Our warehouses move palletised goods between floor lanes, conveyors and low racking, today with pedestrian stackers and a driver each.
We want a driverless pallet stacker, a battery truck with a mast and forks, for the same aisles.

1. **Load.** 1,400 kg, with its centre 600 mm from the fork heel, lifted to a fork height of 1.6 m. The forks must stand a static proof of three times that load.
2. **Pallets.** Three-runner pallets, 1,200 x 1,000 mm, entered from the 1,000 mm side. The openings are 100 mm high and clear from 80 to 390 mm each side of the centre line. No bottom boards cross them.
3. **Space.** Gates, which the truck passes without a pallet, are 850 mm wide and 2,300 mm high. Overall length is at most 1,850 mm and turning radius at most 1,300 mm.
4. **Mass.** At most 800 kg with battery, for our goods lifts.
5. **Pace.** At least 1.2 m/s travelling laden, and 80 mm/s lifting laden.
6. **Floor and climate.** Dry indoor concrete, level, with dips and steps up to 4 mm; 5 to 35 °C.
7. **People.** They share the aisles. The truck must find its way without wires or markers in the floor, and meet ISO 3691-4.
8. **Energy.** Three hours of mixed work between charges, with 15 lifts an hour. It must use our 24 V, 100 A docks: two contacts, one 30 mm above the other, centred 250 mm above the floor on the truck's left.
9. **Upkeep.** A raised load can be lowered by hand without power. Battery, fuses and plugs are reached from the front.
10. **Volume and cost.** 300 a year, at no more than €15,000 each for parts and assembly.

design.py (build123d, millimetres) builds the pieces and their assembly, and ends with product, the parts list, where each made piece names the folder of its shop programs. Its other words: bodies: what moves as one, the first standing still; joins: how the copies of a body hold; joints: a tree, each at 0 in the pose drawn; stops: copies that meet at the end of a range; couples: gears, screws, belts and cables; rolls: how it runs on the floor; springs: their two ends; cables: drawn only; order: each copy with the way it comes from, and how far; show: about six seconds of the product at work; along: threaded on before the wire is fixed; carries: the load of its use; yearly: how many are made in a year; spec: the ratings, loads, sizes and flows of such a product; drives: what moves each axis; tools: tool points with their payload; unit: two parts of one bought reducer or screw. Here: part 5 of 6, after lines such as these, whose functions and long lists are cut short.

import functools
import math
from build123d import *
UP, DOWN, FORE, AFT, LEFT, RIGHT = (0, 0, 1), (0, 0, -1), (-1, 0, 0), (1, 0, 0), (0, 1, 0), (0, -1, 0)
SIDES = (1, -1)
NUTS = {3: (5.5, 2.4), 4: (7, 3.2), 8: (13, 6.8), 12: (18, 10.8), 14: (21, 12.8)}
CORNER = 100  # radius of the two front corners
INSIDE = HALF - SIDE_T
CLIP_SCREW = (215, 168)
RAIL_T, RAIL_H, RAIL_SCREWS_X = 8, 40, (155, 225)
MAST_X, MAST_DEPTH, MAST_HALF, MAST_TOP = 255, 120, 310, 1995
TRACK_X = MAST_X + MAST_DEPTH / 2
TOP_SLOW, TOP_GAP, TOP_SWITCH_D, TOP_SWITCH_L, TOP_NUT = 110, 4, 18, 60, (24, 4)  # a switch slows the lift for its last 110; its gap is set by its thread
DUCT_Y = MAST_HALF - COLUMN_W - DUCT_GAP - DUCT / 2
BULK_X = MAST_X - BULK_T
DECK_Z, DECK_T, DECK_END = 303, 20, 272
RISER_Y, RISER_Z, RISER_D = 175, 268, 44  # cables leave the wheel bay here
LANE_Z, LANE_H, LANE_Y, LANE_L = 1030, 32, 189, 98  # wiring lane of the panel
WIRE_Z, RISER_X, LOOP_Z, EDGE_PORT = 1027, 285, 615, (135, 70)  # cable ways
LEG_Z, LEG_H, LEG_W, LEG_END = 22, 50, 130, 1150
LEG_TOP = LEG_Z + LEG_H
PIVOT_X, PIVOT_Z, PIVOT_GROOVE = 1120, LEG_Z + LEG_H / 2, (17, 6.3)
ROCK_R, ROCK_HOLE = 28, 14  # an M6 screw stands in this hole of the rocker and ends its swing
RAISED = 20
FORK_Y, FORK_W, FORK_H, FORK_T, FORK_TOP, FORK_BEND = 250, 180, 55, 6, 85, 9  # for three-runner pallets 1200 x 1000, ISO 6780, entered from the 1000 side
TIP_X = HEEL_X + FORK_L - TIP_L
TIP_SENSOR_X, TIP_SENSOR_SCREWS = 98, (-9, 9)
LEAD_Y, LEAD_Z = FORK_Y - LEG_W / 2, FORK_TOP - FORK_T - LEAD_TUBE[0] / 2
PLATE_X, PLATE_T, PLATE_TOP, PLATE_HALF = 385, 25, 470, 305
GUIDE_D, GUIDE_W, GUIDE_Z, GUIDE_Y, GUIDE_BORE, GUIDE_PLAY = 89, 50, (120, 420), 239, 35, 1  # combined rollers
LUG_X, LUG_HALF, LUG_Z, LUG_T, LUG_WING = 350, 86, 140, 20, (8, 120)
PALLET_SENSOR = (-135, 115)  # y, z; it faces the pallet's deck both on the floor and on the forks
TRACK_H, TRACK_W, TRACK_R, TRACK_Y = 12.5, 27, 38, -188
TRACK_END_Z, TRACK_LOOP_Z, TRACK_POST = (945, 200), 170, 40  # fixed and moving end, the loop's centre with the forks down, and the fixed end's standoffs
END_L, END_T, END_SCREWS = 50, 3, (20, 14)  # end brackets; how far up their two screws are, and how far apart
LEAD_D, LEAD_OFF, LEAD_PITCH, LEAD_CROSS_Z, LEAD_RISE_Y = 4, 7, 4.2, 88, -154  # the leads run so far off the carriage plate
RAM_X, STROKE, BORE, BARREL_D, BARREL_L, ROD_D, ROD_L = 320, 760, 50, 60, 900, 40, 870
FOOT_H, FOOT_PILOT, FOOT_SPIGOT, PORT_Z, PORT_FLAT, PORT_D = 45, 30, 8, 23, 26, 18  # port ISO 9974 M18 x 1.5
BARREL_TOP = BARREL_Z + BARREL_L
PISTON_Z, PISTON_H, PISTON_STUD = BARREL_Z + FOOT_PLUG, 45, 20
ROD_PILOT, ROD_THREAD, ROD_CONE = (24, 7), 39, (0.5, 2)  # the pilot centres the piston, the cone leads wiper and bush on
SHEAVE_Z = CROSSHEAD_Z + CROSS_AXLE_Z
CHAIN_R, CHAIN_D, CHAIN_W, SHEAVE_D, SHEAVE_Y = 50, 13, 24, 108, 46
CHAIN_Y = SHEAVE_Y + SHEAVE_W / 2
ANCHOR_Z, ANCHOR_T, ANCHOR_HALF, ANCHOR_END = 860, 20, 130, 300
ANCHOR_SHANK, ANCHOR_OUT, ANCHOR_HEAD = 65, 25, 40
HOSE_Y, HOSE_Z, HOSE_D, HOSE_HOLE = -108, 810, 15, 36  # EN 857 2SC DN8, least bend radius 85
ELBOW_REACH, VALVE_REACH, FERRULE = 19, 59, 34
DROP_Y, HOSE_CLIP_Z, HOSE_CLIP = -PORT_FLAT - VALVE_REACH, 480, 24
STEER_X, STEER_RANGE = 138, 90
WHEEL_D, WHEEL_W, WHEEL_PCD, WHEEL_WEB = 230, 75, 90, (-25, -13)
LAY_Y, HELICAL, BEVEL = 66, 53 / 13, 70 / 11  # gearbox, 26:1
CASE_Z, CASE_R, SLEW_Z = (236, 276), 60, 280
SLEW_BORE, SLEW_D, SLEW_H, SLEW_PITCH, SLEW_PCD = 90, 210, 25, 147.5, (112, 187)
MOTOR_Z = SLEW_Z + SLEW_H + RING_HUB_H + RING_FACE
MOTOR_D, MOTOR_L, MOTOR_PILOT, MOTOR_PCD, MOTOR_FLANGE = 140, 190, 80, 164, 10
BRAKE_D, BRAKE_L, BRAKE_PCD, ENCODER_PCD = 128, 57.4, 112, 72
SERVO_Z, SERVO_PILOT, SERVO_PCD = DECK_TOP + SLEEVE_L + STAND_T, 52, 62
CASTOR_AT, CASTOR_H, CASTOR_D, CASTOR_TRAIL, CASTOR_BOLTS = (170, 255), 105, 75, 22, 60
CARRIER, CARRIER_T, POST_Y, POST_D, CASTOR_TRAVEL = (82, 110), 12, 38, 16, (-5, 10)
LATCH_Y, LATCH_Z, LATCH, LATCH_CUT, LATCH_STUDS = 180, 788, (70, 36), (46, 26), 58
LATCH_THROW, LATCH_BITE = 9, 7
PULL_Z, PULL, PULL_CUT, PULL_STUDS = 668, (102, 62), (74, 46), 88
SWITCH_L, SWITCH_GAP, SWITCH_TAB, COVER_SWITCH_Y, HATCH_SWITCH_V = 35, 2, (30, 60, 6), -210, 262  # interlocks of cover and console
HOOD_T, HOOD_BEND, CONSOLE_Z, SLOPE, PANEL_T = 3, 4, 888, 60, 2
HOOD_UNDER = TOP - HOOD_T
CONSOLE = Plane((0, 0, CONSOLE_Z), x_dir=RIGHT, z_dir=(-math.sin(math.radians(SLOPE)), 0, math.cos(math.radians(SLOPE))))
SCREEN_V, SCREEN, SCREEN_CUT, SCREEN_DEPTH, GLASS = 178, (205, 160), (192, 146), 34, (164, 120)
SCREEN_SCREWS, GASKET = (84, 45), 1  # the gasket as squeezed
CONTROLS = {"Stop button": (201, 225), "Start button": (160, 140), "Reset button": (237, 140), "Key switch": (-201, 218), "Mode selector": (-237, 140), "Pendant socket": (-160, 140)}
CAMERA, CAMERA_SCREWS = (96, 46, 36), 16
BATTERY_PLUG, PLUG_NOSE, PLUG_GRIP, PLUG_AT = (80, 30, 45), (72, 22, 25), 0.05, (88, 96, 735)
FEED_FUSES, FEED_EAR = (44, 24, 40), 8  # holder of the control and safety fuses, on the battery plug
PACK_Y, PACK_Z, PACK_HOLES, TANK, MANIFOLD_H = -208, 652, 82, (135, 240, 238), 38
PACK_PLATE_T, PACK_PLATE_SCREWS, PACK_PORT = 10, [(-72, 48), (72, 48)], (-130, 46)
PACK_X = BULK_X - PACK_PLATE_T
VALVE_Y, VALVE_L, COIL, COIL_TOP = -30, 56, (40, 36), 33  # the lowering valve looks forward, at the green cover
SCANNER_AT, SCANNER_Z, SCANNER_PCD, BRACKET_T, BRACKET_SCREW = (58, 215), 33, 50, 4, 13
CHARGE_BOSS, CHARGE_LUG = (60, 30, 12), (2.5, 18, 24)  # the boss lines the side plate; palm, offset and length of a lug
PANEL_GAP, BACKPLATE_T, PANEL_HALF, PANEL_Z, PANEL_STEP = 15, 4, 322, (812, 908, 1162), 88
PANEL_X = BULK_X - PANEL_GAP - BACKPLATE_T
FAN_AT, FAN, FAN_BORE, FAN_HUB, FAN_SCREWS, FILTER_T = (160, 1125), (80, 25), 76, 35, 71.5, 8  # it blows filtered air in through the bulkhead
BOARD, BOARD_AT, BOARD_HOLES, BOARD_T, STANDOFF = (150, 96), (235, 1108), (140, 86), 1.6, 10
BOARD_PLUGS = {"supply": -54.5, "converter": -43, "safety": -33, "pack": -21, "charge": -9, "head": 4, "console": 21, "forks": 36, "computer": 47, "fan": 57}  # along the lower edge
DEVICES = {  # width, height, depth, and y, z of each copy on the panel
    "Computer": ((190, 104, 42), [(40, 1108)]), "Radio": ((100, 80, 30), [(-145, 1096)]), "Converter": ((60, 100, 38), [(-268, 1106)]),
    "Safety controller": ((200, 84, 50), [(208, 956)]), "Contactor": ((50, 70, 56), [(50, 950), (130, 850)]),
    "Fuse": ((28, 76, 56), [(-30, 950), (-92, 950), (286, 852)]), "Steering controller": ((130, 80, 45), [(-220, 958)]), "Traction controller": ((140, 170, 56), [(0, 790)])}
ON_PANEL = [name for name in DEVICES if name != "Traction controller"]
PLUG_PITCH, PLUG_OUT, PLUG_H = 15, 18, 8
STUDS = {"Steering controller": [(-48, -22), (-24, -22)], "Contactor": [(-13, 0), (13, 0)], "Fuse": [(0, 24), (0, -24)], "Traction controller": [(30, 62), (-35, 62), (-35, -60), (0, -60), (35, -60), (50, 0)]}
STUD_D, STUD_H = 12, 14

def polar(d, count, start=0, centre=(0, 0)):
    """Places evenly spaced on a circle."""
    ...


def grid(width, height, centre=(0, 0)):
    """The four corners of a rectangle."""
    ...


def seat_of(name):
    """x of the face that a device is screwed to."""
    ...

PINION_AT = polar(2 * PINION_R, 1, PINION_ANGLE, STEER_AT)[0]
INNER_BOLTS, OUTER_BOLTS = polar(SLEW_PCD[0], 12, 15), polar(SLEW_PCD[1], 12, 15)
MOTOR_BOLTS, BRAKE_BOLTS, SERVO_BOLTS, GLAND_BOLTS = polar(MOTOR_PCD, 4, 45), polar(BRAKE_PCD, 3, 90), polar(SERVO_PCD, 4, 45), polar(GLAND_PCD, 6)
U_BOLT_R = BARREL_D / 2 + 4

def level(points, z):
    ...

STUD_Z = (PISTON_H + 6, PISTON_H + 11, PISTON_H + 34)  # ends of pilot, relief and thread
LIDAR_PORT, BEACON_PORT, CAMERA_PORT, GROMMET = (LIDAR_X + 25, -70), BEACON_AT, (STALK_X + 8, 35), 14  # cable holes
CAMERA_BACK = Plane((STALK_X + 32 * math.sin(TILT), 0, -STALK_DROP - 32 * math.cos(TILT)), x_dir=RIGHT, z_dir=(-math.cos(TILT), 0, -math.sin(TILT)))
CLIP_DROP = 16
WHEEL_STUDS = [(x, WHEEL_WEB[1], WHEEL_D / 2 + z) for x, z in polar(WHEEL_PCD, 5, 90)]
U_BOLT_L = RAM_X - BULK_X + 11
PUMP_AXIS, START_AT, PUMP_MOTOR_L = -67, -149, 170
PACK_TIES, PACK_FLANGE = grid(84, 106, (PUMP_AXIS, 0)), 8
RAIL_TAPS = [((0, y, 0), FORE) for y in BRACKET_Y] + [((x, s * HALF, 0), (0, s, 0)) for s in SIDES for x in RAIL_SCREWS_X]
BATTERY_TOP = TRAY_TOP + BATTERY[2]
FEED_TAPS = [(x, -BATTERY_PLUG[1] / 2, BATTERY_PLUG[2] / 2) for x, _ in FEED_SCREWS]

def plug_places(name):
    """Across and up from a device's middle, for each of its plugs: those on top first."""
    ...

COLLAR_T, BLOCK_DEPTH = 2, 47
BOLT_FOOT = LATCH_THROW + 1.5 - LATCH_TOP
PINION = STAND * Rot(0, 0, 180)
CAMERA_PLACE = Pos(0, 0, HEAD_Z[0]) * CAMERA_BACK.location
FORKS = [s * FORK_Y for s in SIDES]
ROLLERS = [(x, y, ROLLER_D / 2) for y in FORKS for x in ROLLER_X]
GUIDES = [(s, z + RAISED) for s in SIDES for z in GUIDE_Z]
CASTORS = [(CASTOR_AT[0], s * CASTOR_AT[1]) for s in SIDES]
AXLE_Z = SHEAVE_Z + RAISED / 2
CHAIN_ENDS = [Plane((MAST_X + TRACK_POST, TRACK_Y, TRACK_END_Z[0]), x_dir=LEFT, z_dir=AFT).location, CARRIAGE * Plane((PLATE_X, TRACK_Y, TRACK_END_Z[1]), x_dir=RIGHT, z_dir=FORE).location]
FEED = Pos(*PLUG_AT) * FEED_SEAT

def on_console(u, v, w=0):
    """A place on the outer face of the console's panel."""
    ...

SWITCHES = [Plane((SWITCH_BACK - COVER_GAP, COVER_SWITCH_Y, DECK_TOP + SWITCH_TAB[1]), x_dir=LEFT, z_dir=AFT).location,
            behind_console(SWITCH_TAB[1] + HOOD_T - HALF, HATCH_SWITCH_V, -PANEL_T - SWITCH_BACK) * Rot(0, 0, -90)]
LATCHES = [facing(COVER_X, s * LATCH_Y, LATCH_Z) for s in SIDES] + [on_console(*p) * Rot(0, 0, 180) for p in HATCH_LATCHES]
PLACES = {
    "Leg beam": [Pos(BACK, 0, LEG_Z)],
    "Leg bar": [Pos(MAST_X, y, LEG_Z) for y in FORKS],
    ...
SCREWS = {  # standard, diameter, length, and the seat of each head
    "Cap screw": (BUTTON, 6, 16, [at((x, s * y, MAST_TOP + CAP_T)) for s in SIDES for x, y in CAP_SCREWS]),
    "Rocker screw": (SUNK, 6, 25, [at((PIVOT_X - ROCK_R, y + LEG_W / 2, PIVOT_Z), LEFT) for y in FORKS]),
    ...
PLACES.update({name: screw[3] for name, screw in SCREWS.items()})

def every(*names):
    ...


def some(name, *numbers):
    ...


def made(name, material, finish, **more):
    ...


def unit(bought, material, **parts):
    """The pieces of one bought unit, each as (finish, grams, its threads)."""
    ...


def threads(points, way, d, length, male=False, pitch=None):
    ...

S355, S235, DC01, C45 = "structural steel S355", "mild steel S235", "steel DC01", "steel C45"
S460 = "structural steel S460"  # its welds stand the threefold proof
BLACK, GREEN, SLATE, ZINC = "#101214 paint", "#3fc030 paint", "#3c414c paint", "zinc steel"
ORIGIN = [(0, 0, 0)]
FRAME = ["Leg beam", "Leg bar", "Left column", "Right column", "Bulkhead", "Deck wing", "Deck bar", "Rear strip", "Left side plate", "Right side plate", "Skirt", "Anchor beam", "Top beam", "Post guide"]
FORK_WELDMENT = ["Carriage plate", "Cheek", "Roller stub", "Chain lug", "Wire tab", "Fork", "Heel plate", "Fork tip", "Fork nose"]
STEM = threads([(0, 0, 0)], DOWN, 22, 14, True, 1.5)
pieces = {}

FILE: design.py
for entry in (
    *(made(name, S355, BLACK) for name in FRAME + ["Deck", "Mast cap", "Rocker"]), *(made(name, S460, BLACK) for name in FORK_WELDMENT), made("Fork rib", "wear steel 450 HB", BLACK),
    *(made(name, S235, BLACK) for name in ("Head shelf", "Head floor", "Camera stalk", "Lead tube", "Switch tab")), made("Hood wall", DC01, BLACK),
    made("Head shell", DC01, "#23282e paint"), made("Console panel", DC01, SLATE), made("Console ledge", DC01, SLATE), made("Console rib", S235, SLATE),
    made("Hood top", DC01, SLATE), made("Green cover", DC01, GREEN), made("Cover hook", S235, GREEN),
    made("Cable duct", S235, BLACK), made("Trunking", S235, BLACK), made("Gate guard", DC01, BLACK), made("Guard", "PC", "clear"),
    *(made(name, S235, ZINC) for name in ("Battery tray", "Tank rest", "Pack plate", "Steering plate", "Screen clamp", "Stop tube", "Backplate")), made("Scanner bracket", S235, BLACK), made("Castor carrier", S235, BLACK),
    *(made(name, S355, BLACK) for name in ("Cylinder foot", "Barrel", "Barrel collar")),
    *(made(name, C45, ZINC) for name in ("Gland", "Crosshead", "Sheave", "Sleeve", "Castor post")),
    made("Piston", C45, "steel", threads=threads([(0, 0, STUD_Z[1])], UP, PISTON_STUD, STUD_Z[2] - STUD_Z[1], True)),
    made("Piston rod", "hardened shaft steel", "chrome", threads=threads([(0, 0, ROD_PILOT[1] + 2)], UP, PISTON_STUD, ROD_THREAD - ROD_PILOT[1] - 2)),
    *(made(name, "hardened shaft steel", "ground steel") for name in ("Roller axle", "Bogie pivot", "Sheave axle")),
    made("Ring gear", "alloy steel 42CrMo4", "blackened steel"), made("Pinion", "alloy steel 42CrMo4", "blackened steel"),
    made("Heat plate", "aluminium 6061-T6", "aluminium"), made("Castor spring", "spring steel", ZINC), made("Interface board", "FR4", "green"),
    {name: {"bought": f"{standard} M{d}x{length}", "finish": ZINC} for name, (standard, d, length, _) in SCREWS.items()},
    {name: {"bought": size} for name, size in {"Anchor nut": "ISO4032 M14", "U-bolt nut": "ISO4032 M8", "Clip nut": "ISO4032 M8", "Charging nut": "ISO4032 M8", "Aerial nut": "ISO4032 M8", "Cover nut": "ISO4032 M4", "Console nut": "ISO4032 M4", "Speaker nut": "ISO4032 M4", "Set screw": "ISO4026 M6x10",
                                              "Roller bearing outer": "BEARING 6204", "Roller bearing inner": "BEARING 6204"}.items()},
    unit("deep groove ball bearing 6305-2RS, 25 x 62 x 17", "bearing steel", Sheave_bearing_outer=("ground steel", 160), Sheave_bearing_inner=("ground steel", 70)),
    unit("deep groove ball bearing 6906-2RS, 30 x 47 x 9", "bearing steel", Pinion_bearing_outer=("ground steel", 30), Pinion_bearing_inner=("ground steel", 15)),
    unit("flange nut DIN 6923 M12, class 10", "steel", Wheel_nut=("yellow zinc steel", 21, threads(ORIGIN, UP, 12, NUTS[12][1]))),
    unit("flanged wrapped bush 20 x 23 x 11.5, PTFE lined", "steel", Pivot_bush=("bronze", 12)),
    unit("supporting ring DIN 988 20 x 28 x 2", "steel", Roller_shim=("steel", 5)),
    unit("cone-headed grease nipple M6", "steel", Grease_nipple=(ZINC, 3, threads(ORIGIN, DOWN, 6, 5.5, True))),
    unit("shim ring DIN 988 25 x 35 x 1", "steel", Sheave_shim=("steel", 4)),
    unit("shaft circlip DIN 471 25 x 1.2, groove 23.9 x 1.3", "spring steel", Circlip=("blackened spring steel", 1.8)),
    unit("large washer ISO 7093 M8", "steel", Post_washer=(ZINC, 6)),
    unit("parallel key DIN 6885 A 5 x 5 x 25", "steel", Pinion_key=("steel", 5)),
    unit("hexagon standoff M6 x 15, male and female", "steel", Panel_spacer=(ZINC, 10, threads(ORIGIN, DOWN, 6, 10, True) + threads([(0, 0, PANEL_GAP)], DOWN, 6, 12))),
    unit("compression sleeve 6.2 x 10 x 5.2", "steel", Guard_sleeve=(ZINC, 2)),
    unit("cable grommet 8 x 14, for 4 mm sheet", "rubber EPDM", Grommet=("black rubber", 1)),
    unit("push-in cable bush 44", "rubber EPDM", Riser_bush=("black rubber", 4)), unit("push-in cable bush 36, for 12 mm plate", "rubber EPDM", Hose_bush=("black rubber", 4)),
    unit("push-in cable bush 36", "rubber EPDM", Head_bush=("black rubber", 4)), unit("push-in cable bush, oval 98 x 32", "rubber EPDM", Lane_bush=("black rubber", 14)),
    unit("slit clamp block for up to three 4 mm cables, for M5", "PA6", Cable_clamp=("black plastic", 8)),
    unit("end bracket with strain relief comb, for a plastic energy chain 12.5 x 27, bend radius 38", "PA6", Chain_end=("black plastic", 8)),
    unit("hexagon standoff M4 x 40, male and female", "steel", Chain_standoff=(ZINC, 13, threads(ORIGIN, DOWN, 4, 8, True) + threads([(0, 0, TRACK_POST)], DOWN, 4, 10))),
    unit("hexagon weld nut DIN 929 M8", "steel", Weld_nut=(ZINC, 6, threads([(0, 0, -0.8)], UP, 8, 7.3))),
    unit("self-adhesive strip 6 x 3, 30 long, of soft polyurethane foam, 15 kPa at a third squeezed", "foam", Cover_pad=("black foam", 0.1)),
    unit("large washer ISO 7093 M6", "steel", Guard_washer=(ZINC, 3)),
    unit("hexagon standoff M3 x 10, male and female", "brass", Standoff=("brass", 2, threads(ORIGIN, DOWN, 3, 6, True) + threads([(0, 0, STANDOFF)], DOWN, 3, 7))),
    unit("P-clip 8 mm, rubber lined, for M8", "steel", **{"P-clip": (ZINC, 8)}),
    unit("P-clip 15 mm, heavy, rubber lined, for M10", "steel", Hose_clip=(ZINC, 30)),
    unit("tubular cable lug 25 mm2 M8, angled 90 degrees", "copper", Charging_lug=("tin", 14)),
    unit("U-bolt M8 for 60 mm tube, long", "steel", **{"U-bolt": (ZINC, 110, threads([(s * U_BOLT_R, -U_BOLT_L, 0) for s in SIDES], LEFT, 8, 30, True))}),
    unit("polyurethane load roller 80 x 70 for 6204 bearings, 600 kg", "steel, polyurethane tread", Roller_core=("steel", 620), Roller_tread=("#8c1c24 plastic", 200)),
    # the drive wheel's tyre leads the truck's static charge to the floor, ISO 3691-4
    unit("antistatic polyurethane drive wheel 230 x 75, five holes, 1000 kg, at most 10 megohm from hub to tread", "cast iron, antistatic polyurethane tyre", Wheel_core=("grey paint", 5400), Wheel_tyre=("#8c1c24 plastic", 1200)),
    unit("combined mast roller bearing 89 x 50, side roller set by a screw, static 72 kN", "bearing steel", Guide_hub=("ground steel", 880), Guide_ring=("ground steel", 1310)),
    unit("swivel castor for driverless trucks, 75 x 36 polyurethane, tapped plate 80 x 80, 300 kg", "steel",
         Castor_plate=("black paint", 480, threads(level(grid(CASTOR_BOLTS, CASTOR_BOLTS), 0), DOWN, 8, 9)), Castor_fork=("black paint", 480), Castor_wheel=("#3a1418 plastic", 420)),
    unit("bolted crossed roller bearing 90 x 210 x 25, both rings counterbored for M8 from opposite faces, sealed, static 76.8 kN", "bearing steel",
         Slewing_outer_ring=("ground steel", 3000), Slewing_inner_ring=("ground steel", 1900)),
    unit("helical and spiral bevel wheel gearbox 26:1, 400 N m, in oil", "ductile iron, hardened steel gears",
         Gearbox=("grey paint", 11500, threads(level(INNER_BOLTS, SLEW_Z), DOWN, 8, 13)), Gearbox_input=("steel", 330), Gearbox_lay_shaft=("steel", 1350),
         Gearbox_output=("steel", 3500, threads([(x, y - 8, z) for x, y, z in WHEEL_STUDS], RIGHT, 12, 19, True)), Gearbox_bearing=("ground steel", 230), Gearbox_ball_bearing=("ground steel", 69), Gearbox_seal=("black rubber", 15)),
    unit("AC traction motor for 24 V, 1.5 kW, 3000 rpm, 4.8 N m", "aluminium, electrical steel, copper",
         Traction_motor=("#25282c paint", 3400, threads(level(BRAKE_BOLTS, MOTOR_L), DOWN, 6, 14)), Traction_stator=("copper", 7000), Traction_rotor=("steel", 4200), Motor_bearing=("ground steel", 106)),
    unit("spring-applied brake 8 N m, 24 V 30 W, bore 20, 128 x 57.4, flange", "steel", Brake=(ZINC, 3200, threads(level(polar(ENCODER_PCD, 2), BRAKE_L), DOWN, 4, 10)), Brake_disc=("black linings", 255)),
    unit("hollow-shaft incremental safety encoder 58 mm, two separate outputs, 1024 lines, 24 V 1 W", "aluminium", Encoder=("black anodised aluminium", 180)),
    unit("servo gear motor 24 V 400 W with absolute safety encoder and planetary reducer 40:1, 45 N m", "steel, aluminium",
         Steering_motor=("#25282c paint", 3300, threads(level(SERVO_BOLTS, 0), UP, 5, 10)), Steering_shaft=("steel", 320)),
    unit("hydraulic power pack 24 V 2.2 kW, 2 ml/rev, 200 bar, 5 l, with check, relief and flow valves and a proportional lowering valve with manual release", "aluminium, steel, HDPE",
         Pack_manifold=("aluminium", 4200, threads([(0, s * PACK_HOLES / 2, 0) for s in SIDES], FORE, 10, 20) + threads([(*PACK_PORT, 0)], AFT, 16.66, 15, pitch=1.337)),
         Pack_motor=("black paint", 9500), Pack_tank=("white plastic", 5200, threads(level(PACK_TIES, -MANIFOLD_H / 2), DOWN, 6, 12))),  # the tank with its oil
    unit("hydraulic hose end DN8 with elbow adapter G3/8, 330 bar", "steel", Hose_elbow=(ZINC, 160, threads(ORIGIN, DOWN, 16.66, 12, True, 1.337))),
    unit("hose burst valve M18 x 1.5 with swivel elbow and hose end DN8, 330 bar", "steel", Burst_valve=(ZINC, 260, threads(ORIGIN, DOWN, PORT_D, 12, True, 1.5))),
    unit("hydraulic seal 40 x 50 x 7.3, polyurethane u-cup, 400 bar", "polyurethane rubber", Piston_seal=("blue", 5)),
    {"Wear ring": {"bought": "guide band 9.5 x 1.5, filled PTFE, cut for a 50 bore", "material": "PTFE", "finish": "brown plastic", "grams": 6, "flexible": True}},
    unit("wrapped bush 40 x 44 x 30, PTFE lined", "bronze", Rod_bush=("bronze", 60)),
    unit("rod wiper 40 x 50 x 7, metal cased", "rubber NBR", Wiper=("black rubber", 10)),
    unit("anchor bolt M14 with pin for leaf chain BL544", "alloy steel", Chain_anchor=("blackened steel", 200, threads([(0, 0, -ANCHOR_OUT - ANCHOR_T)], UP, 14, ANCHOR_SHANK, True))),
    unit("draw-wire absolute safety encoder 2 m, CANopen Safety, 24 V 1 W", "aluminium", Height_encoder=("aluminium", 450)),
    unit("inductive proximity switch M12 x 1, 4 mm, 24 V", "brass", Proximity_switch=("nickel", 35, threads(ORIGIN, DOWN, 12, SWITCH_L, True, 1))),
    unit("inductive proximity switch M18 x 1, 8 mm, threaded all along, 24 V", "brass", Top_switch=("nickel", 60, threads(ORIGIN, UP, TOP_SWITCH_D, TOP_SWITCH_L, True, 1))),
    unit("lock nut M18 x 1, 24 across flats", "brass", Top_switch_nut=("nickel", 8, threads(ORIGIN, UP, TOP_SWITCH_D, TOP_NUT[1], pitch=1))),
    unit("inductive safety switch M12 x 1, 4 mm, two channels, 24 V", "brass", Cover_switch=("nickel", 35, threads(ORIGIN, DOWN, 12, SWITCH_L, True, 1))),
    unit("photoelectric sensor M18 x 1, 150 mm, 24 V", "brass", Pallet_sensor=("nickel", 45, threads(ORIGIN, DOWN, 18, PLATE_T, True, 1))),
    unit("photoelectric sensor with background suppression, 300 mm, 24 V", "PBT", Tip_sensor=("black plastic", 30, threads([(0, y, 0) for y in TIP_SENSOR_SCREWS], DOWN, 4, 12))),
    unit("safety laser scanner, 3 m field, 24 V 4 W", "aluminium, PC", Scanner=("black paint", 520, threads(level(polar(SCANNER_PCD, 2), 0), UP, 5, 9)), Scanner_hood=("black plastic", 120)),
    unit("safety contact edge 62 x 28 on a bent aluminium rail, two channels", "rubber EPDM, aluminium",
         Edge_rail=("aluminium", 1000, [t for p, way in RAIL_TAPS for t in threads([p], way, 6, RAIL_T)]), Contact_edge=("black rubber", 900)),
    unit("navigation laser scanner 360 degrees, 30 m, 24 V 8 W", "aluminium, PC", Lidar=("#2a3432 paint", 650), Lidar_hood=("#b01828 plastic", 150)),
    unit("LED beacon 50 mm, 24 V 2 W", "PC", Beacon=("light grey plastic", 70)),
    unit("speaker 58 mm, 8 ohm 3 W", "steel", Speaker=("black paint", 90)),
    unit("3D obstacle camera, 24 V 5 W", "aluminium", Camera=("aluminium", 260, threads([(s * CAMERA_SCREWS / 2, 0, 0) for s in SIDES], UP, 4, 8))),
    unit("rod aerial 2.4 and 5 GHz, panel mount M8", "TPE, brass", Aerial=("black plastic", 25, threads(ORIGIN, DOWN, 8, 13, True))),
    unit("lithium iron phosphate battery 24 V 120 Ah (eight cells 174 x 48 x 170) in a steel case, with protection, thermistor, on-off input, CAN port, socket and 200 A fuse", "steel, cells", Battery=("#2c3440 paint", 36000)),
    unit("battery plug 200 A with handle, two poles and eight auxiliary contacts", "PA6, copper", Battery_plug=("dark grey plastic", 320, threads(FEED_TAPS, LEFT, 4, 8))),
    unit("holder for two blade fuses with a common feed and a lid, 32 V, with fuses 10 A and 5 A", "PA6, copper", Feed_fuse_holder=("black plastic", 45)),
    unit("axial fan 80 x 80 x 25, 24 V 2.4 W, 64 m3/h", "PBT", Fan_frame=("black plastic", 50), Fan_rotor=("dark grey plastic", 30)),
    unit("finger guard with filter mat for an 80 mm fan", "ABS", Fan_filter=("black plastic", 20)),
    unit("charging contact plate, two poles, 100 A", "PA6, copper", Charging_plate=("black plastic", 150), Charging_strip=("copper", 65, threads([(0, 0, -8)], DOWN, 8, 23, True))),
    unit("fanless navigation computer, 24 V 35 W", "aluminium", Computer=("aluminium", 1300)),
    unit("wireless client, dual band, 24 V 5 W", "aluminium", Radio=("blue paint", 300)),
    unit("isolated DC-DC converter 24 V to 24 V 100 W", "aluminium", Converter=("aluminium", 380)),
    unit("safety controller with speed and position monitor and two-channel outputs, PL e, 24 V 8 W", "PC", Safety_controller=("yellow plastic", 700)),
    unit("DC contactor 200 A with mirror contact, coil 24 V 8 W", "PA6, copper", Contactor=("black plastic", 480)),
    unit("fuse 150 A in a stud holder", "PA6, copper", Fuse=("dark grey plastic", 140)),
    unit("servo drive 24 V 30 A, 60 A peak, CANopen, with safe torque off, safe position, precharge and its own 40 A fuse", "aluminium", Steering_controller=("black anodised aluminium", 600)),
    unit("AC traction controller 24 V 80 A, 200 A peak, with DC pump output 200 A, safe torque off and precharge, CANopen, cooled through its base", "aluminium, PC", Traction_controller=("dark grey plastic", 2000)),
    unit("touchscreen panel 8 inch, 24 V 8 W", "ABS, glass", Screen=("#14161e plastic", 620, threads(level(grid(2 * SCREEN_SCREWS[0], 2 * SCREEN_SCREWS[1]), -SCREEN_DEPTH), UP, 4, 9)), Screen_glass=("#8fa6d0 plastic", 100)),
    unit("panel gasket for the touchscreen, 1.5 thick", "foam", Screen_gasket=("black foam", 2)),
    unit("emergency stop button head 22 mm, 40 mm mushroom, twist release", "PA6", Stop_button=("red plastic", 28, STEM)),
    unit("guard collar 66 mm for an emergency stop", "PA6", Stop_collar=("#f0b018 plastic", 22)),
    unit("label ring 45 mm for an emergency stop, 2 thick", "PA6", Stop_label=("#f0b018 plastic", 3)),
    unit("push button head 22 mm, lit green 24 V", "PA6", Start_button=("#7fe0c0 plastic", 16, STEM)),
    unit("push button head 22 mm, lit white 24 V", "PA6", Reset_button=("white plastic", 16, STEM)),
    unit("key switch head 22 mm, 2 positions", "zinc", Key_switch=("chrome", 50, STEM)),
    unit("selector switch head 22 mm, 2 positions", "PA6", Mode_selector=("black plastic", 18, STEM)),
    unit("capped panel socket 22 mm for the hand pendant", "PA6", Pendant_socket=("dark grey plastic", 14, STEM)),
    unit("contact block with threaded holder for 22 mm controls, two contacts, 24 V 3 A", "PA6", Contact_block=("grey plastic", 32, threads(ORIGIN, DOWN, 22, 14, pitch=1.5))),
    unit("twelve-pole insert with threaded holder for the pendant socket, 24 V 2 A", "PA6", Pendant_insert=("grey plastic", 32, threads(ORIGIN, DOWN, 22, 14, pitch=1.5))),
    unit("flush slam latch 70 x 36 with a sprung bolt", "zinc", Latch=("chrome", 70, threads([(s * LATCH_STUDS / 2, 0, 0) for s in SIDES], DOWN, 4, 8, True)), Latch_bolt=("chrome", 12)),
    unit("recessed pull 102 x 62", "stainless steel", Pull=("chrome", 120, threads([(s * PULL_STUDS / 2, 0, 0) for s in SIDES], DOWN, 4, 8, True))),
):
    pieces.update(entry)

bodies = {
    "frame": every("Leg beam"),
    "steering": every("Slewing inner ring", "Gearbox", "Gearbox bearing", "Gearbox ball bearing", "Gearbox seal", "Ring gear", "Gear screw", "Traction motor", "Traction stator", "Motor bearing", "Motor screw", "Brake", "Brake screw", "Encoder", "Encoder screw"),
    "wheel": every("Gearbox output", "Wheel core", "Wheel tyre", "Wheel nut"),
    "lay shaft": every("Gearbox lay shaft"),
    "rotor": every("Traction rotor", "Gearbox input", "Brake disc"),
    "pinion": every("Steering shaft", "Pinion", "Pinion key", "Pinion bearing inner") + ["Set screw-1"],
    "ram": every("Piston", "Piston seal", "Wear ring", "Piston rod", "Crosshead", "Crosshead screw", "Sheave axle", "Sheave shim", "Sheave bearing inner", "Circlip") + ["Set screw-2"],
    "carriage": every(*FORK_WELDMENT, "Fork rib", "Lead tube", "Guide hub", "Tip sensor", "Tip screw", "Pallet sensor", "Cable clamp", "Clamp screw")
                + some("Chain anchor", 3, 4) + some("Anchor nut", 3, 4, 7, 8) + some("Chain end", 2) + some("Chain end screw", 3, 4),
    "fan": every("Fan rotor"),
}


def hinge(name, on, moves, point, axis, **more):
    return {"name": name, "type": "hinge", "on": on, "moves": moves, "at": list(point), "axis": list(axis), **more}


def slide(name, moves, point, travel, axis=UP, **more):
    return {"name": name, "type": "slide", "on": "frame", "moves": moves, "at": list(point), "axis": list(axis), "range": list(travel), **more}


RAM_RANGE, LIFT_RANGE = (-RAISED / 2, STROKE - RAISED / 2), (-RAISED, 2 * STROKE - RAISED)
ROCK = round(2 * math.degrees(math.asin((ROCK_HOLE - 6) / 4 / ROCK_R)), 1)
joints = [
    hinge("steer", "frame", "steering", (STEER_X, 0, SLEW_Z + SLEW_H / 2), UP, range=[-STEER_RANGE, STEER_RANGE]),
    hinge("traction", "steering", "wheel", (STEER_X, 0, WHEEL_D / 2), LEFT),
    hinge("lay shaft", "steering", "lay shaft", (STEER_X, LAY_Y, CASE_Z[0]), UP),
    hinge("rotor", "steering", "rotor", (STEER_X, 0, MOTOR_Z), UP),
    hinge("pinion", "frame", "pinion", (*PINION_AT, SERVO_Z), UP),
    slide("ram", "ram", (RAM_X, 0, BARREL_TOP), RAM_RANGE),
    slide("lift", "carriage", (TRACK_X, 0, sum(GUIDE_Z) / 2 + RAISED), LIFT_RANGE),
    hinge("fan", "frame", "fan", (MAST_X + FAN[1] / 2, *FAN_AT), AFT),
]
for k, y in enumerate(FORKS, 1):
    bodies[f"bogie {k}"] = [*(c for name in ("Rocker", "Pivot bush", "Roller axle") for c in some(name, 2 * k - 1, 2 * k)), *(c for name in ("Roller bearing inner", "Roller shim") for c in some(name, *range(4 * k - 3, 4 * k + 1)))]
    joints.append(hinge(f"bogie {k}", "frame", f"bogie {k}", (PIVOT_X, y, PIVOT_Z), LEFT, range=[-ROCK, ROCK], holds_by="load"))  # it follows the floor
for k, place in enumerate(LATCHES, 1):
    bodies[f"latch {k}"] = [f"Latch bolt-{k}"]
    joints.append(slide(f"latch {k}", f"latch {k}", (place * Pos(0, BOLT_FOOT, -10)).position, (-LATCH_THROW, 0), Plane(place).y_dir, holds_by=[f"Latch-{k}", f"Latch bolt-{k}"]))  # by the unit's own spring
for k, (point, (side, z)) in enumerate(zip(ROLLERS, GUIDES), 1):
    bodies[f"load roller {k}"] = [f"Roller core-{k}", f"Roller tread-{k}", *some("Roller bearing outer", 2 * k - 1, 2 * k)]
    bodies[f"guide roller {k}"] = [f"Guide ring-{k}"]
    joints += [hinge(f"load roller {k}", f"bogie {(k + 1) // 2}", f"load roller {k}", point, LEFT), hinge(f"guide roller {k}", "carriage", f"guide roller {k}", (TRACK_X, side * (GUIDE_Y + GUIDE_W / 2), z), LEFT)]

for k, (side, (x, y)) in enumerate(zip(SIDES, CASTORS), 1):
    pair = (2 * k - 1, 2 * k)
    bodies[f"sheave {k}"] = [f"Sheave-{k}", *some("Sheave bearing outer", *pair)]
    bodies[f"castor {k}"] = [f"Castor plate-{k}", f"Castor carrier-{k}", *some("Castor screw", *range(4 * k - 3, 4 * k + 1)),
                             *(c for name in ("Castor post", "Stop tube", "Post washer", "Post foot screw", "Post top screw") for c in some(name, *pair))]
    bodies[f"castor fork {k}"], bodies[f"castor wheel {k}"] = [f"Castor fork-{k}"], [f"Castor wheel-{k}"]
    joints += [hinge(f"sheave {k}", "ram", f"sheave {k}", (RAM_X, side * CHAIN_Y, AXLE_Z), LEFT),
               slide(f"castor spring {k}", f"castor {k}", (x, y, DECK_Z), CASTOR_TRAVEL),
               hinge(f"castor swivel {k}", f"castor {k}", f"castor fork {k}", (x, y, CASTOR_H - 15), UP),
               hinge(f"castor wheel {k}", f"castor fork {k}", f"castor wheel {k}", (x + CASTOR_TRAIL, y, CASTOR_D / 2), LEFT)]


def joined(kind, first, *others):
    return [[first, other, kind] for other in others]


def pairs(kind, first, second):
    """Joins the copies of two pieces in turn; the second may have several for each of the first."""
    a, b = every(first), every(second)
    return [[a[k * len(a) // len(b)], c, kind] for k, c in enumerate(b)]


COLUMNS, SIDE_PLATES = every("Left column", "Right column"), every("Left side plate", "Right side plate")
joins = [  # the welds are MAG fillets, inside and outside the columns' feet; the leg beam's bevels are filled, and the seams on the forks' tops ground flush; covers and lead tubes have TIG stitches
    *joined("weld", "Leg beam-1", *every("Leg bar")), *([leg, other, "weld"] for leg, column in zip(every("Leg bar"), COLUMNS) for other in (column, "Bulkhead-1")),
    *joined("weld", "Bulkhead-1", *COLUMNS, *SIDE_PLATES, "Anchor beam-1", *every("Deck wing", "Deck bar", "Trunking")), *joined("weld", "Top beam-1", *COLUMNS),
    *([wing, side, "weld"] for wing, side in zip(every("Deck wing"), SIDE_PLATES)), *pairs("weld", "Deck wing", "Deck bar"), *pairs("weld", "Deck wing", "Post guide"),
    ["Deck wing-2", "Switch tab-1", "weld"], *joined("weld", "Skirt-1", *SIDE_PLATES), *joined("weld", "Cable duct-1", "Bulkhead-1", "Top beam-1"),
    *([a, b, "weld"] for group in (COLUMNS, SIDE_PLATES) for a, b in zip(group, every("Rear strip"))),
    *joined("weld", "Carriage plate-1", *every("Cheek", "Chain lug", "Wire tab", "Fork", "Fork rib", "Heel plate")), *pairs("weld", "Cheek", "Roller stub"),
    *pairs("weld", "Fork", "Heel plate"), *pairs("weld", "Heel plate", "Fork rib"),
    *pairs("weld", "Fork", "Fork rib"), *pairs("weld", "Fork", "Lead tube"), *pairs("weld", "Fork", "Fork tip"), *pairs("weld", "Fork tip", "Fork nose"),
    *joined("weld", "Barrel-1", "Cylinder foot-1", "Barrel collar-1"), *joined("weld", "Green cover-1", *every("Cover hook")),
    *joined("weld", "Hood top-1", "Hood wall-1", "Console ledge-1"), ["Hood wall-1", "Switch tab-2", "weld"], *joined("weld", "Console panel-1", *every("Console rib")),
    *joined("weld", "Head shell-1", "Head shelf-1", "Head floor-1"),
    *pairs("press", "Roller stub", "Guide hub"), *pairs("press", "Roller core", "Roller bearing outer"), *pairs("press", "Sheave", "Sheave bearing outer"),
    *pairs("press", "Pinion", "Pinion bearing inner"), *joined("press", "Gland-1", "Rod bush-1", "Wiper-1"),
    *pairs("press", "Rocker", "Pivot bush"), *([f"Rocker-{k + a}", f"Roller axle-{k + b}", "press"] for k in (1, 3) for a in (0, 1) for b in (0, 1)), ["Battery-1", "Battery plug-1", "press"],
    *joined("press", "Bulkhead-1", *every("Riser bush", "Hose bush", "Lane bush")), ["Top beam-1", "Head bush-1", "press"],
    *joined("weld", "Tank rest-1", *some("Weld nut", 1, 2)), *joined("weld", "Battery tray-1", *some("Weld nut", 3, 4, 5, 6)),
    *joined("glue", "Green cover-1", *every("Cover pad")[:6]), *joined("glue", "Console panel-1", *every("Cover pad")[6:]), ["Screen-1", "Screen glass-1", "glue"], *pairs("rests", "Castor carrier", "Stop tube"),
    *pairs("snap", "Sheave axle", "Circlip"),  # opened with pliers and let into their grooves
]


def put(what, way=None, travel=100, **more):
    """One step of the assembly: the copies, the side that they come from, and how far away they start."""
    what = [what] if isinstance(what, str) else what
    return {"put": what, **({"from": list(way), "travel": travel} if way else {}), **more}


def along(what, *moves):
    return put(what, path=[list(m) for m in moves])


def group(name, *steps):
    return {"group": name, "steps": list(steps)}


def fitted(name, *numbers, travel=None):
    """Steps that bring the copies in along their own axes."""
    ways = {}
    for k in numbers or range(1, len(PLACES[name]) + 1):
        ways.setdefault(tuple(round(v, 4) + 0 for v in Plane(PLACES[name][k - 1]).z_dir), []).append(f"{name}-{k}")
    return [put(names, way, travel or (SCREWS[name][2] + 2 if name in SCREWS else 20)) for way, names in ways.items()]


def bearing(name, k):
    return [f"{name} bearing outer-{k}", f"{name} bearing inner-{k}"]


def load_roller(k):
    """Axle, rings and roller go onto the lower rocker of the bogie, which lies on its right side."""
    return [group(f"roller {k}", put([f"Roller core-{k}", f"Roller tread-{k}"]), put(bearing("Roller", 2 * k - 1), RIGHT, 20), put(bearing("Roller", 2 * k), LEFT, 20)),
            put(f"Roller axle-{k}", LEFT, 20), put(f"Roller shim-{2 * k - 1}", LEFT), put(f"@roller {k}", LEFT), put(f"Roller shim-{2 * k}", LEFT, 20)]


def bogie(k):
    left, right = 2 * k - 1, 2 * k
    return [group(f"bogie {k}", put(f"Rocker-{right}"), *load_roller(left), *load_roller(right), put(f"Rocker-{left}", LEFT, 20), *fitted("Pivot bush", left, right)),
            put(f"@bogie {k}", AFT, 150), put(f"Bogie pivot-{k}", LEFT, LEG_W + 5), *fitted("Set screw", k + 2, travel=25), *fitted("Rocker screw", k)]


def fork(k):
    return [group(f"fork {k}", put(f"Fork-{k}"), put(some("Fork rib", 2 * k - 1, 2 * k), DOWN, 200), put(f"Lead tube-{k}", DOWN), put(f"Fork tip-{k}", AFT), put(f"Fork nose-{k}", DOWN)),
            put(f"@fork {k}", AFT), put(f"Heel plate-{k}", AFT, 60)]


def castor(k):
    pair = (2 * k - 1, 2 * k)
    return [group(f"castor {k}", put(f"Castor carrier-{k}"), put(some("Castor post", *pair), UP), *fitted("Post foot screw", *pair),
                  put([f"Castor {part}-{k}" for part in ("plate", "fork", "wheel")], DOWN), *fitted("Castor screw", *range(4 * k - 3, 4 * k + 1)), put(some("Stop tube", *pair), UP, 220), put(some("Castor spring", *pair), UP, 220)),
            put(f"@castor {k}", DOWN, 330), put(some("Post washer", *pair), UP, 10), *fitted("Post top screw", *pair)]


def sheave(k, way):
    inward = [-v for v in way]
    return [put(f"Sheave shim-{k}", way), group(f"sheave {k}", put(f"Sheave-{k}"), put(bearing("Sheave", 2 * k), way, 40), put(bearing("Sheave", 2 * k - 1), inward, 40)),
            put(f"@sheave {k}", way, 70), put(f"Circlip-{k}", way, 10)]


FRONT, BEHIND = list(CONSOLE.z_dir), list(-CONSOLE.z_dir)
order = [
    # the frame is welded and coated
    put("Leg beam-1"), put(every("Leg bar"), AFT, 130), put(COLUMNS, UP), put(every("Rear strip"), AFT), put("Bulkhead-1", FORE),
    put(every("Deck wing"), FORE), put(every("Deck bar"), UP), put(every("Post guide"), DOWN, 30), put("Switch tab-1", UP),
    put(every("Anchor beam", "Trunking"), AFT), put("Top beam-1", FORE), put("Cable duct-1", RIGHT), put(SIDE_PLATES[0], LEFT), put(SIDE_PLATES[1], RIGHT), put("Skirt-1", FORE, 150),
    # running gear and low sensors
    put("Deck-1", FORE, 280), *fitted("Deck screw"), *bogie(1), *bogie(2), *fitted("Grease nipple"),
    put(every("Edge rail", "Contact edge"), FORE, 330), put(every("Scanner bracket"), DOWN), *fitted("Bracket screw", travel=110), *fitted("Rail screw"),
    *(along([f"Scanner-{k}", f"Scanner hood-{k}"], (0, 0, 2), (90, 0, 0), (0, 0, -160)) for k in (1, 2)), *fitted("Scanner screw"),
    *fitted("P-clip"), *fitted("Clip screw"), *fitted("Clip nut"),
    group("charging plate", put(every("Charging plate", "Charging strip")), *fitted("Charging nut", 1, 2)), put("@charging plate", LEFT), *fitted("Charging screw"), *fitted("Charging lug"), *fitted("Charging nut", 3, 4, travel=60),
    put(every("Slewing outer ring", "Slewing inner ring"), DOWN, 310), *fitted("Slewing screw"), put(some("Sleeve", 4, 5), DOWN, 300), *fitted("Stop screw"),
    group("gearbox", put(every("Gearbox", "Gearbox input", "Gearbox lay shaft", "Gearbox output", "Gearbox bearing", "Gearbox ball bearing", "Gearbox seal")), put(every("Wheel core", "Wheel tyre"), RIGHT), *fitted("Wheel nut")),
    put("@gearbox", DOWN, 340), put("Ring gear-1", UP), *fitted("Gear screw"), put(every("Traction motor", "Traction stator", "Traction rotor", "Motor bearing"), UP), *fitted("Motor screw"),
    put(every("Brake", "Brake disc"), UP), *fitted("Brake screw"), put("Encoder-1", UP, 40), *fitted("Encoder screw"), *fitted("Proximity switch", travel=40), *fitted("Cover switch", 1, travel=40),
    group("steering motor", put(every("Steering motor", "Steering shaft")), put("Steering plate-1", DOWN), *fitted("Servo screw"),
          put("Pinion key-1", Plane(PINION).x_dir, 10), put("Pinion-1", DOWN, 60), *fitted("Set screw", 1), put(bearing("Pinion", 1), DOWN, 20)),
    put(some("Sleeve", 1, 2, 3), UP), put("@steering motor", UP), *fitted("Stand screw"), *castor(1), *castor(2),
    # carriage and lift
    put("Gate guard-1", UP, 300), *fitted("Gate screw"), *fitted("Riser bush"), *fitted("Hose bush"), *fitted("Head bush"),
    *fitted("Chain standoff"), *fitted("Chain end", 1), *fitted("Chain end screw", 1, 2),
    put("Height encoder-1", UP), *fitted("Height encoder screw"), group("hose clip", put("Hose screw-1"), put("Hose clip-1", FORE), put("Sleeve-6", FORE)), put("@hose clip", AFT),
    group("cylinder", put("Barrel-1"), put("Cylinder foot-1", DOWN), put("Barrel collar-1", UP),
          group("ram", put("Piston-1"), put("Piston seal-1", in_place="opened"), put("Wear ring-1", in_place="wound"), put("Piston rod-1", UP)),
          put("@ram", UP, BARREL_L),
          group("gland", put("Gland-1"), put("Rod bush-1", UP, 50), put("Wiper-1", UP, 20)), put("@gland", UP, 130), *fitted("Gland screw")),
    put("@cylinder", UP, MAST_TOP), *fitted("Burst valve"), put("U-bolt-1", AFT, 130), *fitted("U-bolt nut"),
    group("carriage", put("Carriage plate-1"), put(every("Cheek", "Chain lug", "Wire tab"), FORE), *fitted("Roller stub", travel=30), *fork(1), *fork(2),
          put(some("Guide hub", 1, 2) + some("Guide ring", 1, 2), LEFT, 40), put(some("Guide hub", 3, 4) + some("Guide ring", 3, 4), RIGHT, 40),
          put(every("Tip sensor"), DOWN), *fitted("Tip screw"), *fitted("Pallet sensor", travel=30), *fitted("Cable clamp"), *fitted("Clamp screw"), *fitted("Chain end", 2), *fitted("Chain end screw", 3, 4),
          put(some("Anchor nut", 3, 4), UP), put(some("Chain anchor", 3, 4), UP), put(some("Anchor nut", 7, 8), DOWN, 30)),
    put("@carriage", UP, MAST_TOP),
    put(some("Anchor nut", 1, 2), UP), put(some("Chain anchor", 1, 2), UP), put(some("Anchor nut", 5, 6), DOWN, 30),
    put("Crosshead-1", UP, 30), *fitted("Crosshead screw", travel=85), along("Sheave axle-1", (0, -138, 0), (0, 0, MAST_TOP - SHEAVE_Z + 20)), *sheave(1, LEFT), *sheave(2, RIGHT), *fitted("Set screw", 2),
    put(every("Mast cap"), UP), *fitted("Cap screw"), *fitted("Top switch", travel=40), *fitted("Top switch nut", travel=40),
    put(every("Fan frame", "Fan rotor"), AFT, 30), *fitted("Fan filter"), *fitted("Fan screw"),
    # power pack, panel and battery
    group("rest", put("Tank rest-1"), *fitted("Weld nut", 1, 2)), group("tray", put("Battery tray-1"), *fitted("Weld nut", 3, 4, 5, 6, travel=10)), put("@rest", UP), put("@tray", UP), *fitted("Rest screw"),
    group("power pack", put(every("Pack manifold", "Pack motor", "Pack tank")), *fitted("Pack tie screw"), put("Pack plate-1", AFT), *fitted("Pack screw"), *fitted("Hose elbow")),
    put("@power pack", UP, 820), *fitted("Pack plate screw"),
    group("panel", put("Backplate-1"), put(every(*ON_PANEL), FORE), *fitted("Device screw"), *fitted("Standoff"), put("Interface board-1", FORE), *fitted("Board screw")),
    *fitted("Panel spacer"), along("@panel", (-3, 0, 0), (0, 0, 220), (-250, 0, 0)), *fitted("Panel screw"), *fitted("Lane bush", travel=35),
    put("Heat plate-1", FORE, 260), *fitted("Heat plate screw"), put("Traction controller-1", FORE, 240), *fitted("Controller screw"),
    put("Battery-1", FORE, 260), *fitted("Battery screw"), group("plug", put("Battery plug-1"), *fitted("Feed fuse holder"), *fitted("Feed screw")), put("@plug", UP, 30),
    # covers, console and head; in service the green cover comes off first: latches slid down, top tilted out, lifted off its hooks
    put("Guard-1", FORE), *fitted("Guard sleeve"), *fitted("Guard washer"), *fitted("Guard screw"),
    group("cover", put("Green cover-1"), put(every("Cover hook"), AFT), put([*some("Latch", 1, 2), "Pull-1"], FORE, 30), *fitted("Cover nut", *range(1, 7)),
          put(some("Latch bolt", 1, 2), UP, 20), *fitted("Cover pad", *range(1, 7), travel=10)),  # each latch is hooked in whole, bolt first
    along("@cover", (0, 0, 15), (-160, 0, 0)),
    group("hood", put("Console panel-1"), put(every("Console rib"), BEHIND), put(some("Latch", 3, 4), FRONT, 30), *fitted("Cover nut", *range(7, 11)),
          put(some("Latch bolt", 3, 4), -CONSOLE.y_dir, 20), *fitted("Cover pad", *range(7, 11), travel=10),
          put("Screen gasket-1", FRONT, 10), put(every("Screen", "Screen glass"), FRONT, 60), put(every("Screen clamp"), BEHIND, 40), *fitted("Screen screw"),
          put("Stop collar-1", FRONT), put(["Stop button-1", *every(*list(CONTROLS)[1:])], FRONT), put([*some("Contact block", 1, 2, 3, 4, 5), "Pendant insert-1"], BEHIND, 30),
          group("hood shell", put("Hood top-1"), put("Console ledge-1", BEHIND), put("Hood wall-1", DOWN), put("Switch tab-2", BEHIND), *fitted("Console screw"), *fitted("Console nut"),
                *fitted("Cover switch", 2, travel=40), *fitted("Aerial"), *fitted("Aerial nut"),
                put(every("Stop label"), UP), put(some("Stop button", 2, 3), UP), put(some("Contact block", 6, 7), DOWN, 30)),
          put("@hood shell", AFT, 200, aside={bolt: list(CONSOLE.y_dir * LATCH_THROW) for bolt in some("Latch bolt", 3, 4)})),  # the ledge presses the bolts back as it passes
    along("@hood", (0, 0, LATCH_BITE + 2), (-400, 0, 0)), *fitted("Hood screw"),
    group("head", put("Head shell-1"), put("Head floor-1", DOWN), put("Head shelf-1", UP), put(every("Grommet"), UP, 10), put(every("Lidar", "Lidar hood"), UP), put("Beacon-1", UP), *fitted("Shelf screw"),
          put("Speaker-1", AFT), *fitted("Speaker screw"), *fitted("Speaker nut"), put("Camera stalk-1", DOWN), *fitted("Stalk screw"), put("Camera-1", CAMERA_BACK.z_dir, 30), *fitted("Camera screw")),
    put("@head", FORE, 250), *fitted("Head screw"),
]


def run(d, finish, *corners):
    """A cable through these corners, bent at three diameters or more; a fourth item names the body that a corner moves with."""
    points, owners = [Vector(*tuple(c)[:3]) for c in corners], [tuple(c)[3] if len(tuple(c)) > 3 else "frame" for c in corners]
    ways = [(b - a).normalized() for a, b in zip(points, points[1:])]
    reach = [0, *(3.2 * d * math.tan(math.radians(a.get_angle(b)) / 2) for a, b in zip(ways, ways[1:])), 0]
    share = [min(1, 0.98 * (b - a).length / max(r + s, 1e-6)) for a, b, r, s in zip(points, points[1:], reach, reach[1:])]
    through = [[owners[0], list(points[0]), list(ways[0])]]
    for k in range(1, len(points) - 1):
        r = reach[k] * min(share[k - 1], share[k])
        through += [[owners[k], list(points[k] - ways[k - 1] * r), list(ways[k - 1])], [owners[k], list(points[k] + ways[k] * r), list(ways[k])]][:2 if r > 0.1 else 1]
    return {"d": d, "finish": finish, "through": through + [[owners[-1], list(points[-1]), list(ways[-1])]]}


def over_sheave(y):
    """Stations of a chain on the crosshead's sheave, from the carriage's side to the mast's."""
    turns = [math.radians(a) for a in range(0, 181, 45)]
    return [["ram", [RAM_X + CHAIN_R * math.cos(a), y, AXLE_Z + CHAIN_R * math.sin(a)], [-math.sin(a), 0, math.cos(a)]] for a in turns]


def hanging(y):
    """Stations of the energy chain's loop, from the carriage's side to the mast's; like the ram, it rises half as far as the forks."""
    x, z = PLATE_X - LEAD_OFF - TRACK_R, TRACK_LOOP_Z + RAISED / 2
    return [["ram", [x + TRACK_R * math.cos(a), y, z - TRACK_R * math.sin(a)], [-math.sin(a), 0, -math.cos(a)]] for a in map(math.radians, range(0, 181, 45))]


def energy_chain():
    moving, fixed = (list((end * Pos(0, 0, LEAD_OFF)).position) for end in CHAIN_ENDS[::-1])
    return {"d": TRACK_H, "finish": "black plastic", "through": [["carriage", moving, list(DOWN)], *hanging(TRACK_Y), ["frame", fixed, list(UP)]]}


def plug(name, k, copy=0):
    (y, z), (u, v) = DEVICES[name][1][copy], plug_places(name)[k]
    return seat_of(name) - PLUG_OUT, y - u, z + v


def stud(name, k, copy=0, side=DOWN):
    """Where a cable lug leaves a power stud."""
    (y, z), (u, v) = DEVICES[name][1][copy], STUDS[name][k]
    return tuple(Vector(seat_of(name) - DEVICES[name][0][2] - STUD_H / 2, y - u, z + v) + Vector(side) * STUD_D / 2)


def board_plug(name, k=0):
    return PANEL_X - STANDOFF - BOARD_T - 2.5, BOARD_AT[0] - BOARD_PLUGS[name] + 3 * k, BOARD_AT[1] - BOARD[1] / 2 + 6


def at_height(point, z, *body):
    return point[0], point[1], z, *body


def into(end, y, x, z=WIRE_Z):
    """From y on along the wiring lane at x, and into a plug."""
    return [*([(x, end[1] + math.copysign(30, y - end[1]), z)] if abs(y - end[1]) > 60 else []), at_height(end, z), end]


def link(start, end, x, d=5, finish="grey plastic"):
    """A lead between two plugs of the panel."""
    y = start[1] + math.copysign(30, end[1] - start[1])
    return run(d, finish, start, at_height(start, WIRE_Z), *([(x, y, WIRE_Z)] if abs(start[1] - end[1]) > 95 else []), *into(end, y if abs(start[1] - end[1]) > 95 else end[1], x))


def from_slot(y, z, end, x):
    """From behind the bulkhead through a slot, and on to a plug."""
    return [(x, y, z), *into(end, y, x, z)] if abs(y - end[1]) > 10 else [at_height(end, z), end]


def console_loop(point, k, d):
    """Along the console's panel to its left edge, and down into a loop that lets the panel be drawn out 300."""
    start, behind = (tuple(on_console(*point[:2], w).position) for w in (point[2], point[2] - 5 * d))
    x = LOOM_X + 5 * k
    return [start, behind, *([(x, start[1] + 30, LOOM_Z[1]), (x, LOOM_Y[0], LOOM_Z[1])] if start[1] < 100 else []), (x, LOOM_Y[0], LOOM_Z[0])]


def from_console(point, k, end, x, d=4, finish="grey plastic"):
    loop = console_loop(point, k, d)
    return run(d, finish, *loop, (loop[-1][0], LOOM_Y[1], LOOM_Z[0]), (x, LOOM_Y[1], WIRE_Z), *into(end, LOOM_Y[1], x))


def to_safety(k, x):
    """Up beside the traction controller, over the battery, and into one of the safety controller's lower plugs."""
    end = plug("Safety controller", k)
    return [(x, 92, 700), (x, 92, BATTERY_TOP + 8), (x, end[1] - 20, BATTERY_TOP + 8), at_height(end, BATTERY_TOP + 45), end]


def from_battery(x, y, z):
    """Out of the battery's plug and up."""
    return [(PLUG_AT[0] + x, PLUG_AT[1] + y, height) for height in (PLUG_AT[2] + BATTERY_PLUG[2], z)]


def from_feed(x, z):
    """Out of the fuse holder on the battery's plug and up."""
    top = (FEED * Pos(x, FEED_FUSES[2] / 2, FEED_FUSES[1] / 2)).position
    return [tuple(top), (top.X, top.Y, z)]


def from_switch(k):
    return [tuple((SWITCHES[k] * Pos(0, 0, w)).position) for w in (14, 30)]


def hose():
    """One half circle from the power pack over to the cylinder's side of the bulkhead, then straight down through its clip."""
    start, drop = Vector(ELBOW) + Vector(0, 0, 10), Vector(RAM_X, DROP_Y, ELBOW[2] + 10)
    out, up, r = (drop - start).normalized(), Vector(UP), (drop - start).length / 2
    arc = [["frame", list((start + drop) / 2 + (up * math.sin(a) - out * math.cos(a)) * r), list(up * math.cos(a) + out * math.sin(a))] for a in map(math.radians, range(0, 181, 45))]
    return {"d": HOSE_D, "finish": DARK, "through": [["frame", list(ELBOW), list(UP)], *arc, ["frame", [RAM_X, DROP_Y, LEG_TOP + PORT_Z + FERRULE], list(DOWN)]]}


def from_head(d, corners, duct, z_top, z_low, end, x):
    """Through the top beam and down the duct."""
    dx, y = MAST_X + duct[0], DUCT_Y + duct[1]
    return run(d, "black rubber", *corners, (corners[-1][0], y, z_top), (dx, y, z_top), (dx, y, z_low), *from_slot(y, z_low, end, x))


def riser(y, z, slot_y, x=RISER_X, top=WIRE_Z):
    """Out of the wheel bay and up the back of the bulkhead."""
    return [(x, y, z), (x, y, ANCHOR_Z), (x, slot_y, top - 70), (x, slot_y, top)]


def scanner_lead(s, end):
    y, z = s * (INSIDE - 6), CLIP_SCREW[1] + CLIP_DROP
    start = (SCANNER_AT[0], s * (SCANNER_AT[1] + 48), SCANNER_Z + 45)
    return run(5, YELLOW, start, (start[0], s * 284, start[2]), (CORNER + 8, y, start[2] + 8), (CORNER + 8, y, z), (BULK_X - 5, y, z), (BULK_X - 5, s * 280, z + 20), (BULK_X - 24, s * (RISER_Y - 7), z + 40),
               (BULK_X - 24, s * (RISER_Y - 7), RISER_Z + 10), *riser(s * (RISER_Y - 7), RISER_Z + 10, s * 168, RISER_X - 12), *from_slot(s * 168, WIRE_Z, end, 180))


def charging_lead(k, y, finish, x, *rest):
    start, up_y, top = tuple((PLACES["Charging lug"][k] * Pos(0, *CHARGE_LUG[1:])).position), RISER_Y + 9 * SIDES[1 - k], WIRE_Z + 8
    return run(9, finish, start, (start[0], 260, start[2]), (start[0], up_y, RISER_Z - 8), *riser(up_y, RISER_Z - 8, y, top=top), (x, y, top), *rest)


def fork_lead(k, start, x):
    """Up the carriage plate through its clamp, over into the energy chain, and from the chain's fixed end through the bulkhead."""
    rise, y, top = LEAD_RISE_Y + k * LEAD_PITCH, TRACK_Y - k * LEAD_PITCH, TRACK_END_Z[1] + END_L + 25 + k * LEAD_PITCH
    moving = [*start(rise), (LEAD_X, rise, top), (LEAD_X, y, top), (LEAD_X, y, TRACK_END_Z[1])]
    fixed = [*((LEAD_X - 2 * TRACK_R, y, z) for z in (TRACK_END_Z[0], LANE_Z)), *from_slot(y, LANE_Z, board_plug("forks", k), x)]
    through = run(LEAD_D, DARK, *((a, b, z + RAISED, "carriage") for a, b, z in moving))["through"] + hanging(y) + run(LEAD_D, DARK, *fixed)["through"]
    return {"d": LEAD_D, "finish": DARK, "through": through}


def under_fork(s):
    """From the tip sensor through the fork's tube and the carriage plate."""
    x, y = TIP_X + TIP_SENSOR_X - 14, s * LEAD_Y
    return [(x, s * FORK_Y, LEAD_Z - 8), (x - 20, s * FORK_Y, LEAD_Z - 8), (TIP_X + 20, y, LEAD_Z), (LEAD_X, y, LEAD_Z)]


def from_left_tip(y):
    return [*under_fork(1), (LEAD_X, LEAD_Y - 20, LEAD_CROSS_Z), (LEAD_X, y, LEAD_CROSS_Z)]


def from_right_tip(y):
    return [*under_fork(-1), (LEAD_X, y, LEAD_CROSS_Z + 20)]


def from_pallet_sensor(y):
    sensor_y, z = PALLET_SENSOR
    return [(PLATE_X - 14, sensor_y, z), (LUG_X, sensor_y, z), (LUG_X, y, z + 30), (LEAD_X, y, z + 60)]


def motor_loop(d, finish, start, end, x):
    """A slack loop from the steered motor, over its encoder, to the panel."""
    return run(d, finish, (*start, "steering"), at_height(start, LOOP_Z, "steering"), (x, start[1] - 20, LOOP_Z + 50), (x, end[1] - 30, LOOP_Z + 50), at_height(end, LOOP_Z + 50), end)


def encoder_loop(start, end):
    """A tall slack loop takes the steering's twist; it passes under the traction controller between two of the motor's leads."""
    (rise, fall, back), (low, high), y = ENCODER_LOOP_X, ENCODER_LOOP_Z, ENCODER_LOOP_Y
    return run(5, "green plastic", (*start, "steering"), at_height(start, low, "steering"), (rise, start[1], high), (fall, y, high), (fall, y, low), (back, y, low), at_height(end, low), end)


def safety_loop(d, finish, start, k, x):
    """A slack loop from the steered motor to the safety controller."""
    return run(d, finish, (*start, "steering"), at_height(start, LOOP_Z + 55, "steering"), (x - 70, 40, LOOP_Z + 60), (x - 40, 72, LOOP_Z + 30), at_height(to_safety(k, x)[0], LOOP_Z + 45), *to_safety(k, x)[1:])


RED, BLUE, ORANGE, YELLOW, DARK = "red plastic", "blue plastic", "orange plastic", "yellow plastic", "black rubber"
LOOM_X, LOOM_Y, LOOM_Z = 62, (240, 316), (825, 930)
ENCODER_LOOP_X, ENCODER_LOOP_Y, ENCODER_LOOP_Z = (125, 80, 185), -18, (680, 840)
STUD_X, CROSS_Z = stud("Fuse", 0)[0], 885
LEAD_X = PLATE_X - LEAD_OFF
COIL_PLUG = (PACK_X + PACK_PORT[0] - 6 - COIL[0] / 2, PACK_Y + VALVE_Y, PACK_Z + COIL_TOP)
ENCODER_TOP = MOTOR_Z + MOTOR_L + BRAKE_L + 32 + PLUG_H
PACK_TOP = PACK_Z + MANIFOLD_H / 2 + PUMP_MOTOR_L
PACK_PLUS, PACK_MINUS = (PACK_X + START_AT, PACK_Y, PACK_TOP + 3), (PACK_X + PUMP_AXIS, PACK_Y + 20, PACK_TOP + STUD_H)
ELBOW = (PACK_X + PACK_PORT[0] - ELBOW_REACH, PACK_Y + PACK_PORT[1], PACK_Z + FERRULE)
CAMERA_PLUG = [tuple((CAMERA_PLACE * Pos(-CAMERA_PORT[1], 0, -w)).position) for w in (PLUG_H, PLUG_H + 20)]
CHAIN_END = ANCHOR_SHANK - ANCHOR_OUT - ANCHOR_T + ANCHOR_HEAD
BLOCK_BACK = {name: (*p, -BLOCK_DEPTH) for name, p in CONTROLS.items()}
STOP_BACK, STOP_PLUG = HOOD_UNDER + PANEL_T - BLOCK_DEPTH, plug("Safety controller", 1)
SECOND_CONTACT = {name: (u, v - 10, w) for name, (u, v, w) in BLOCK_BACK.items()}
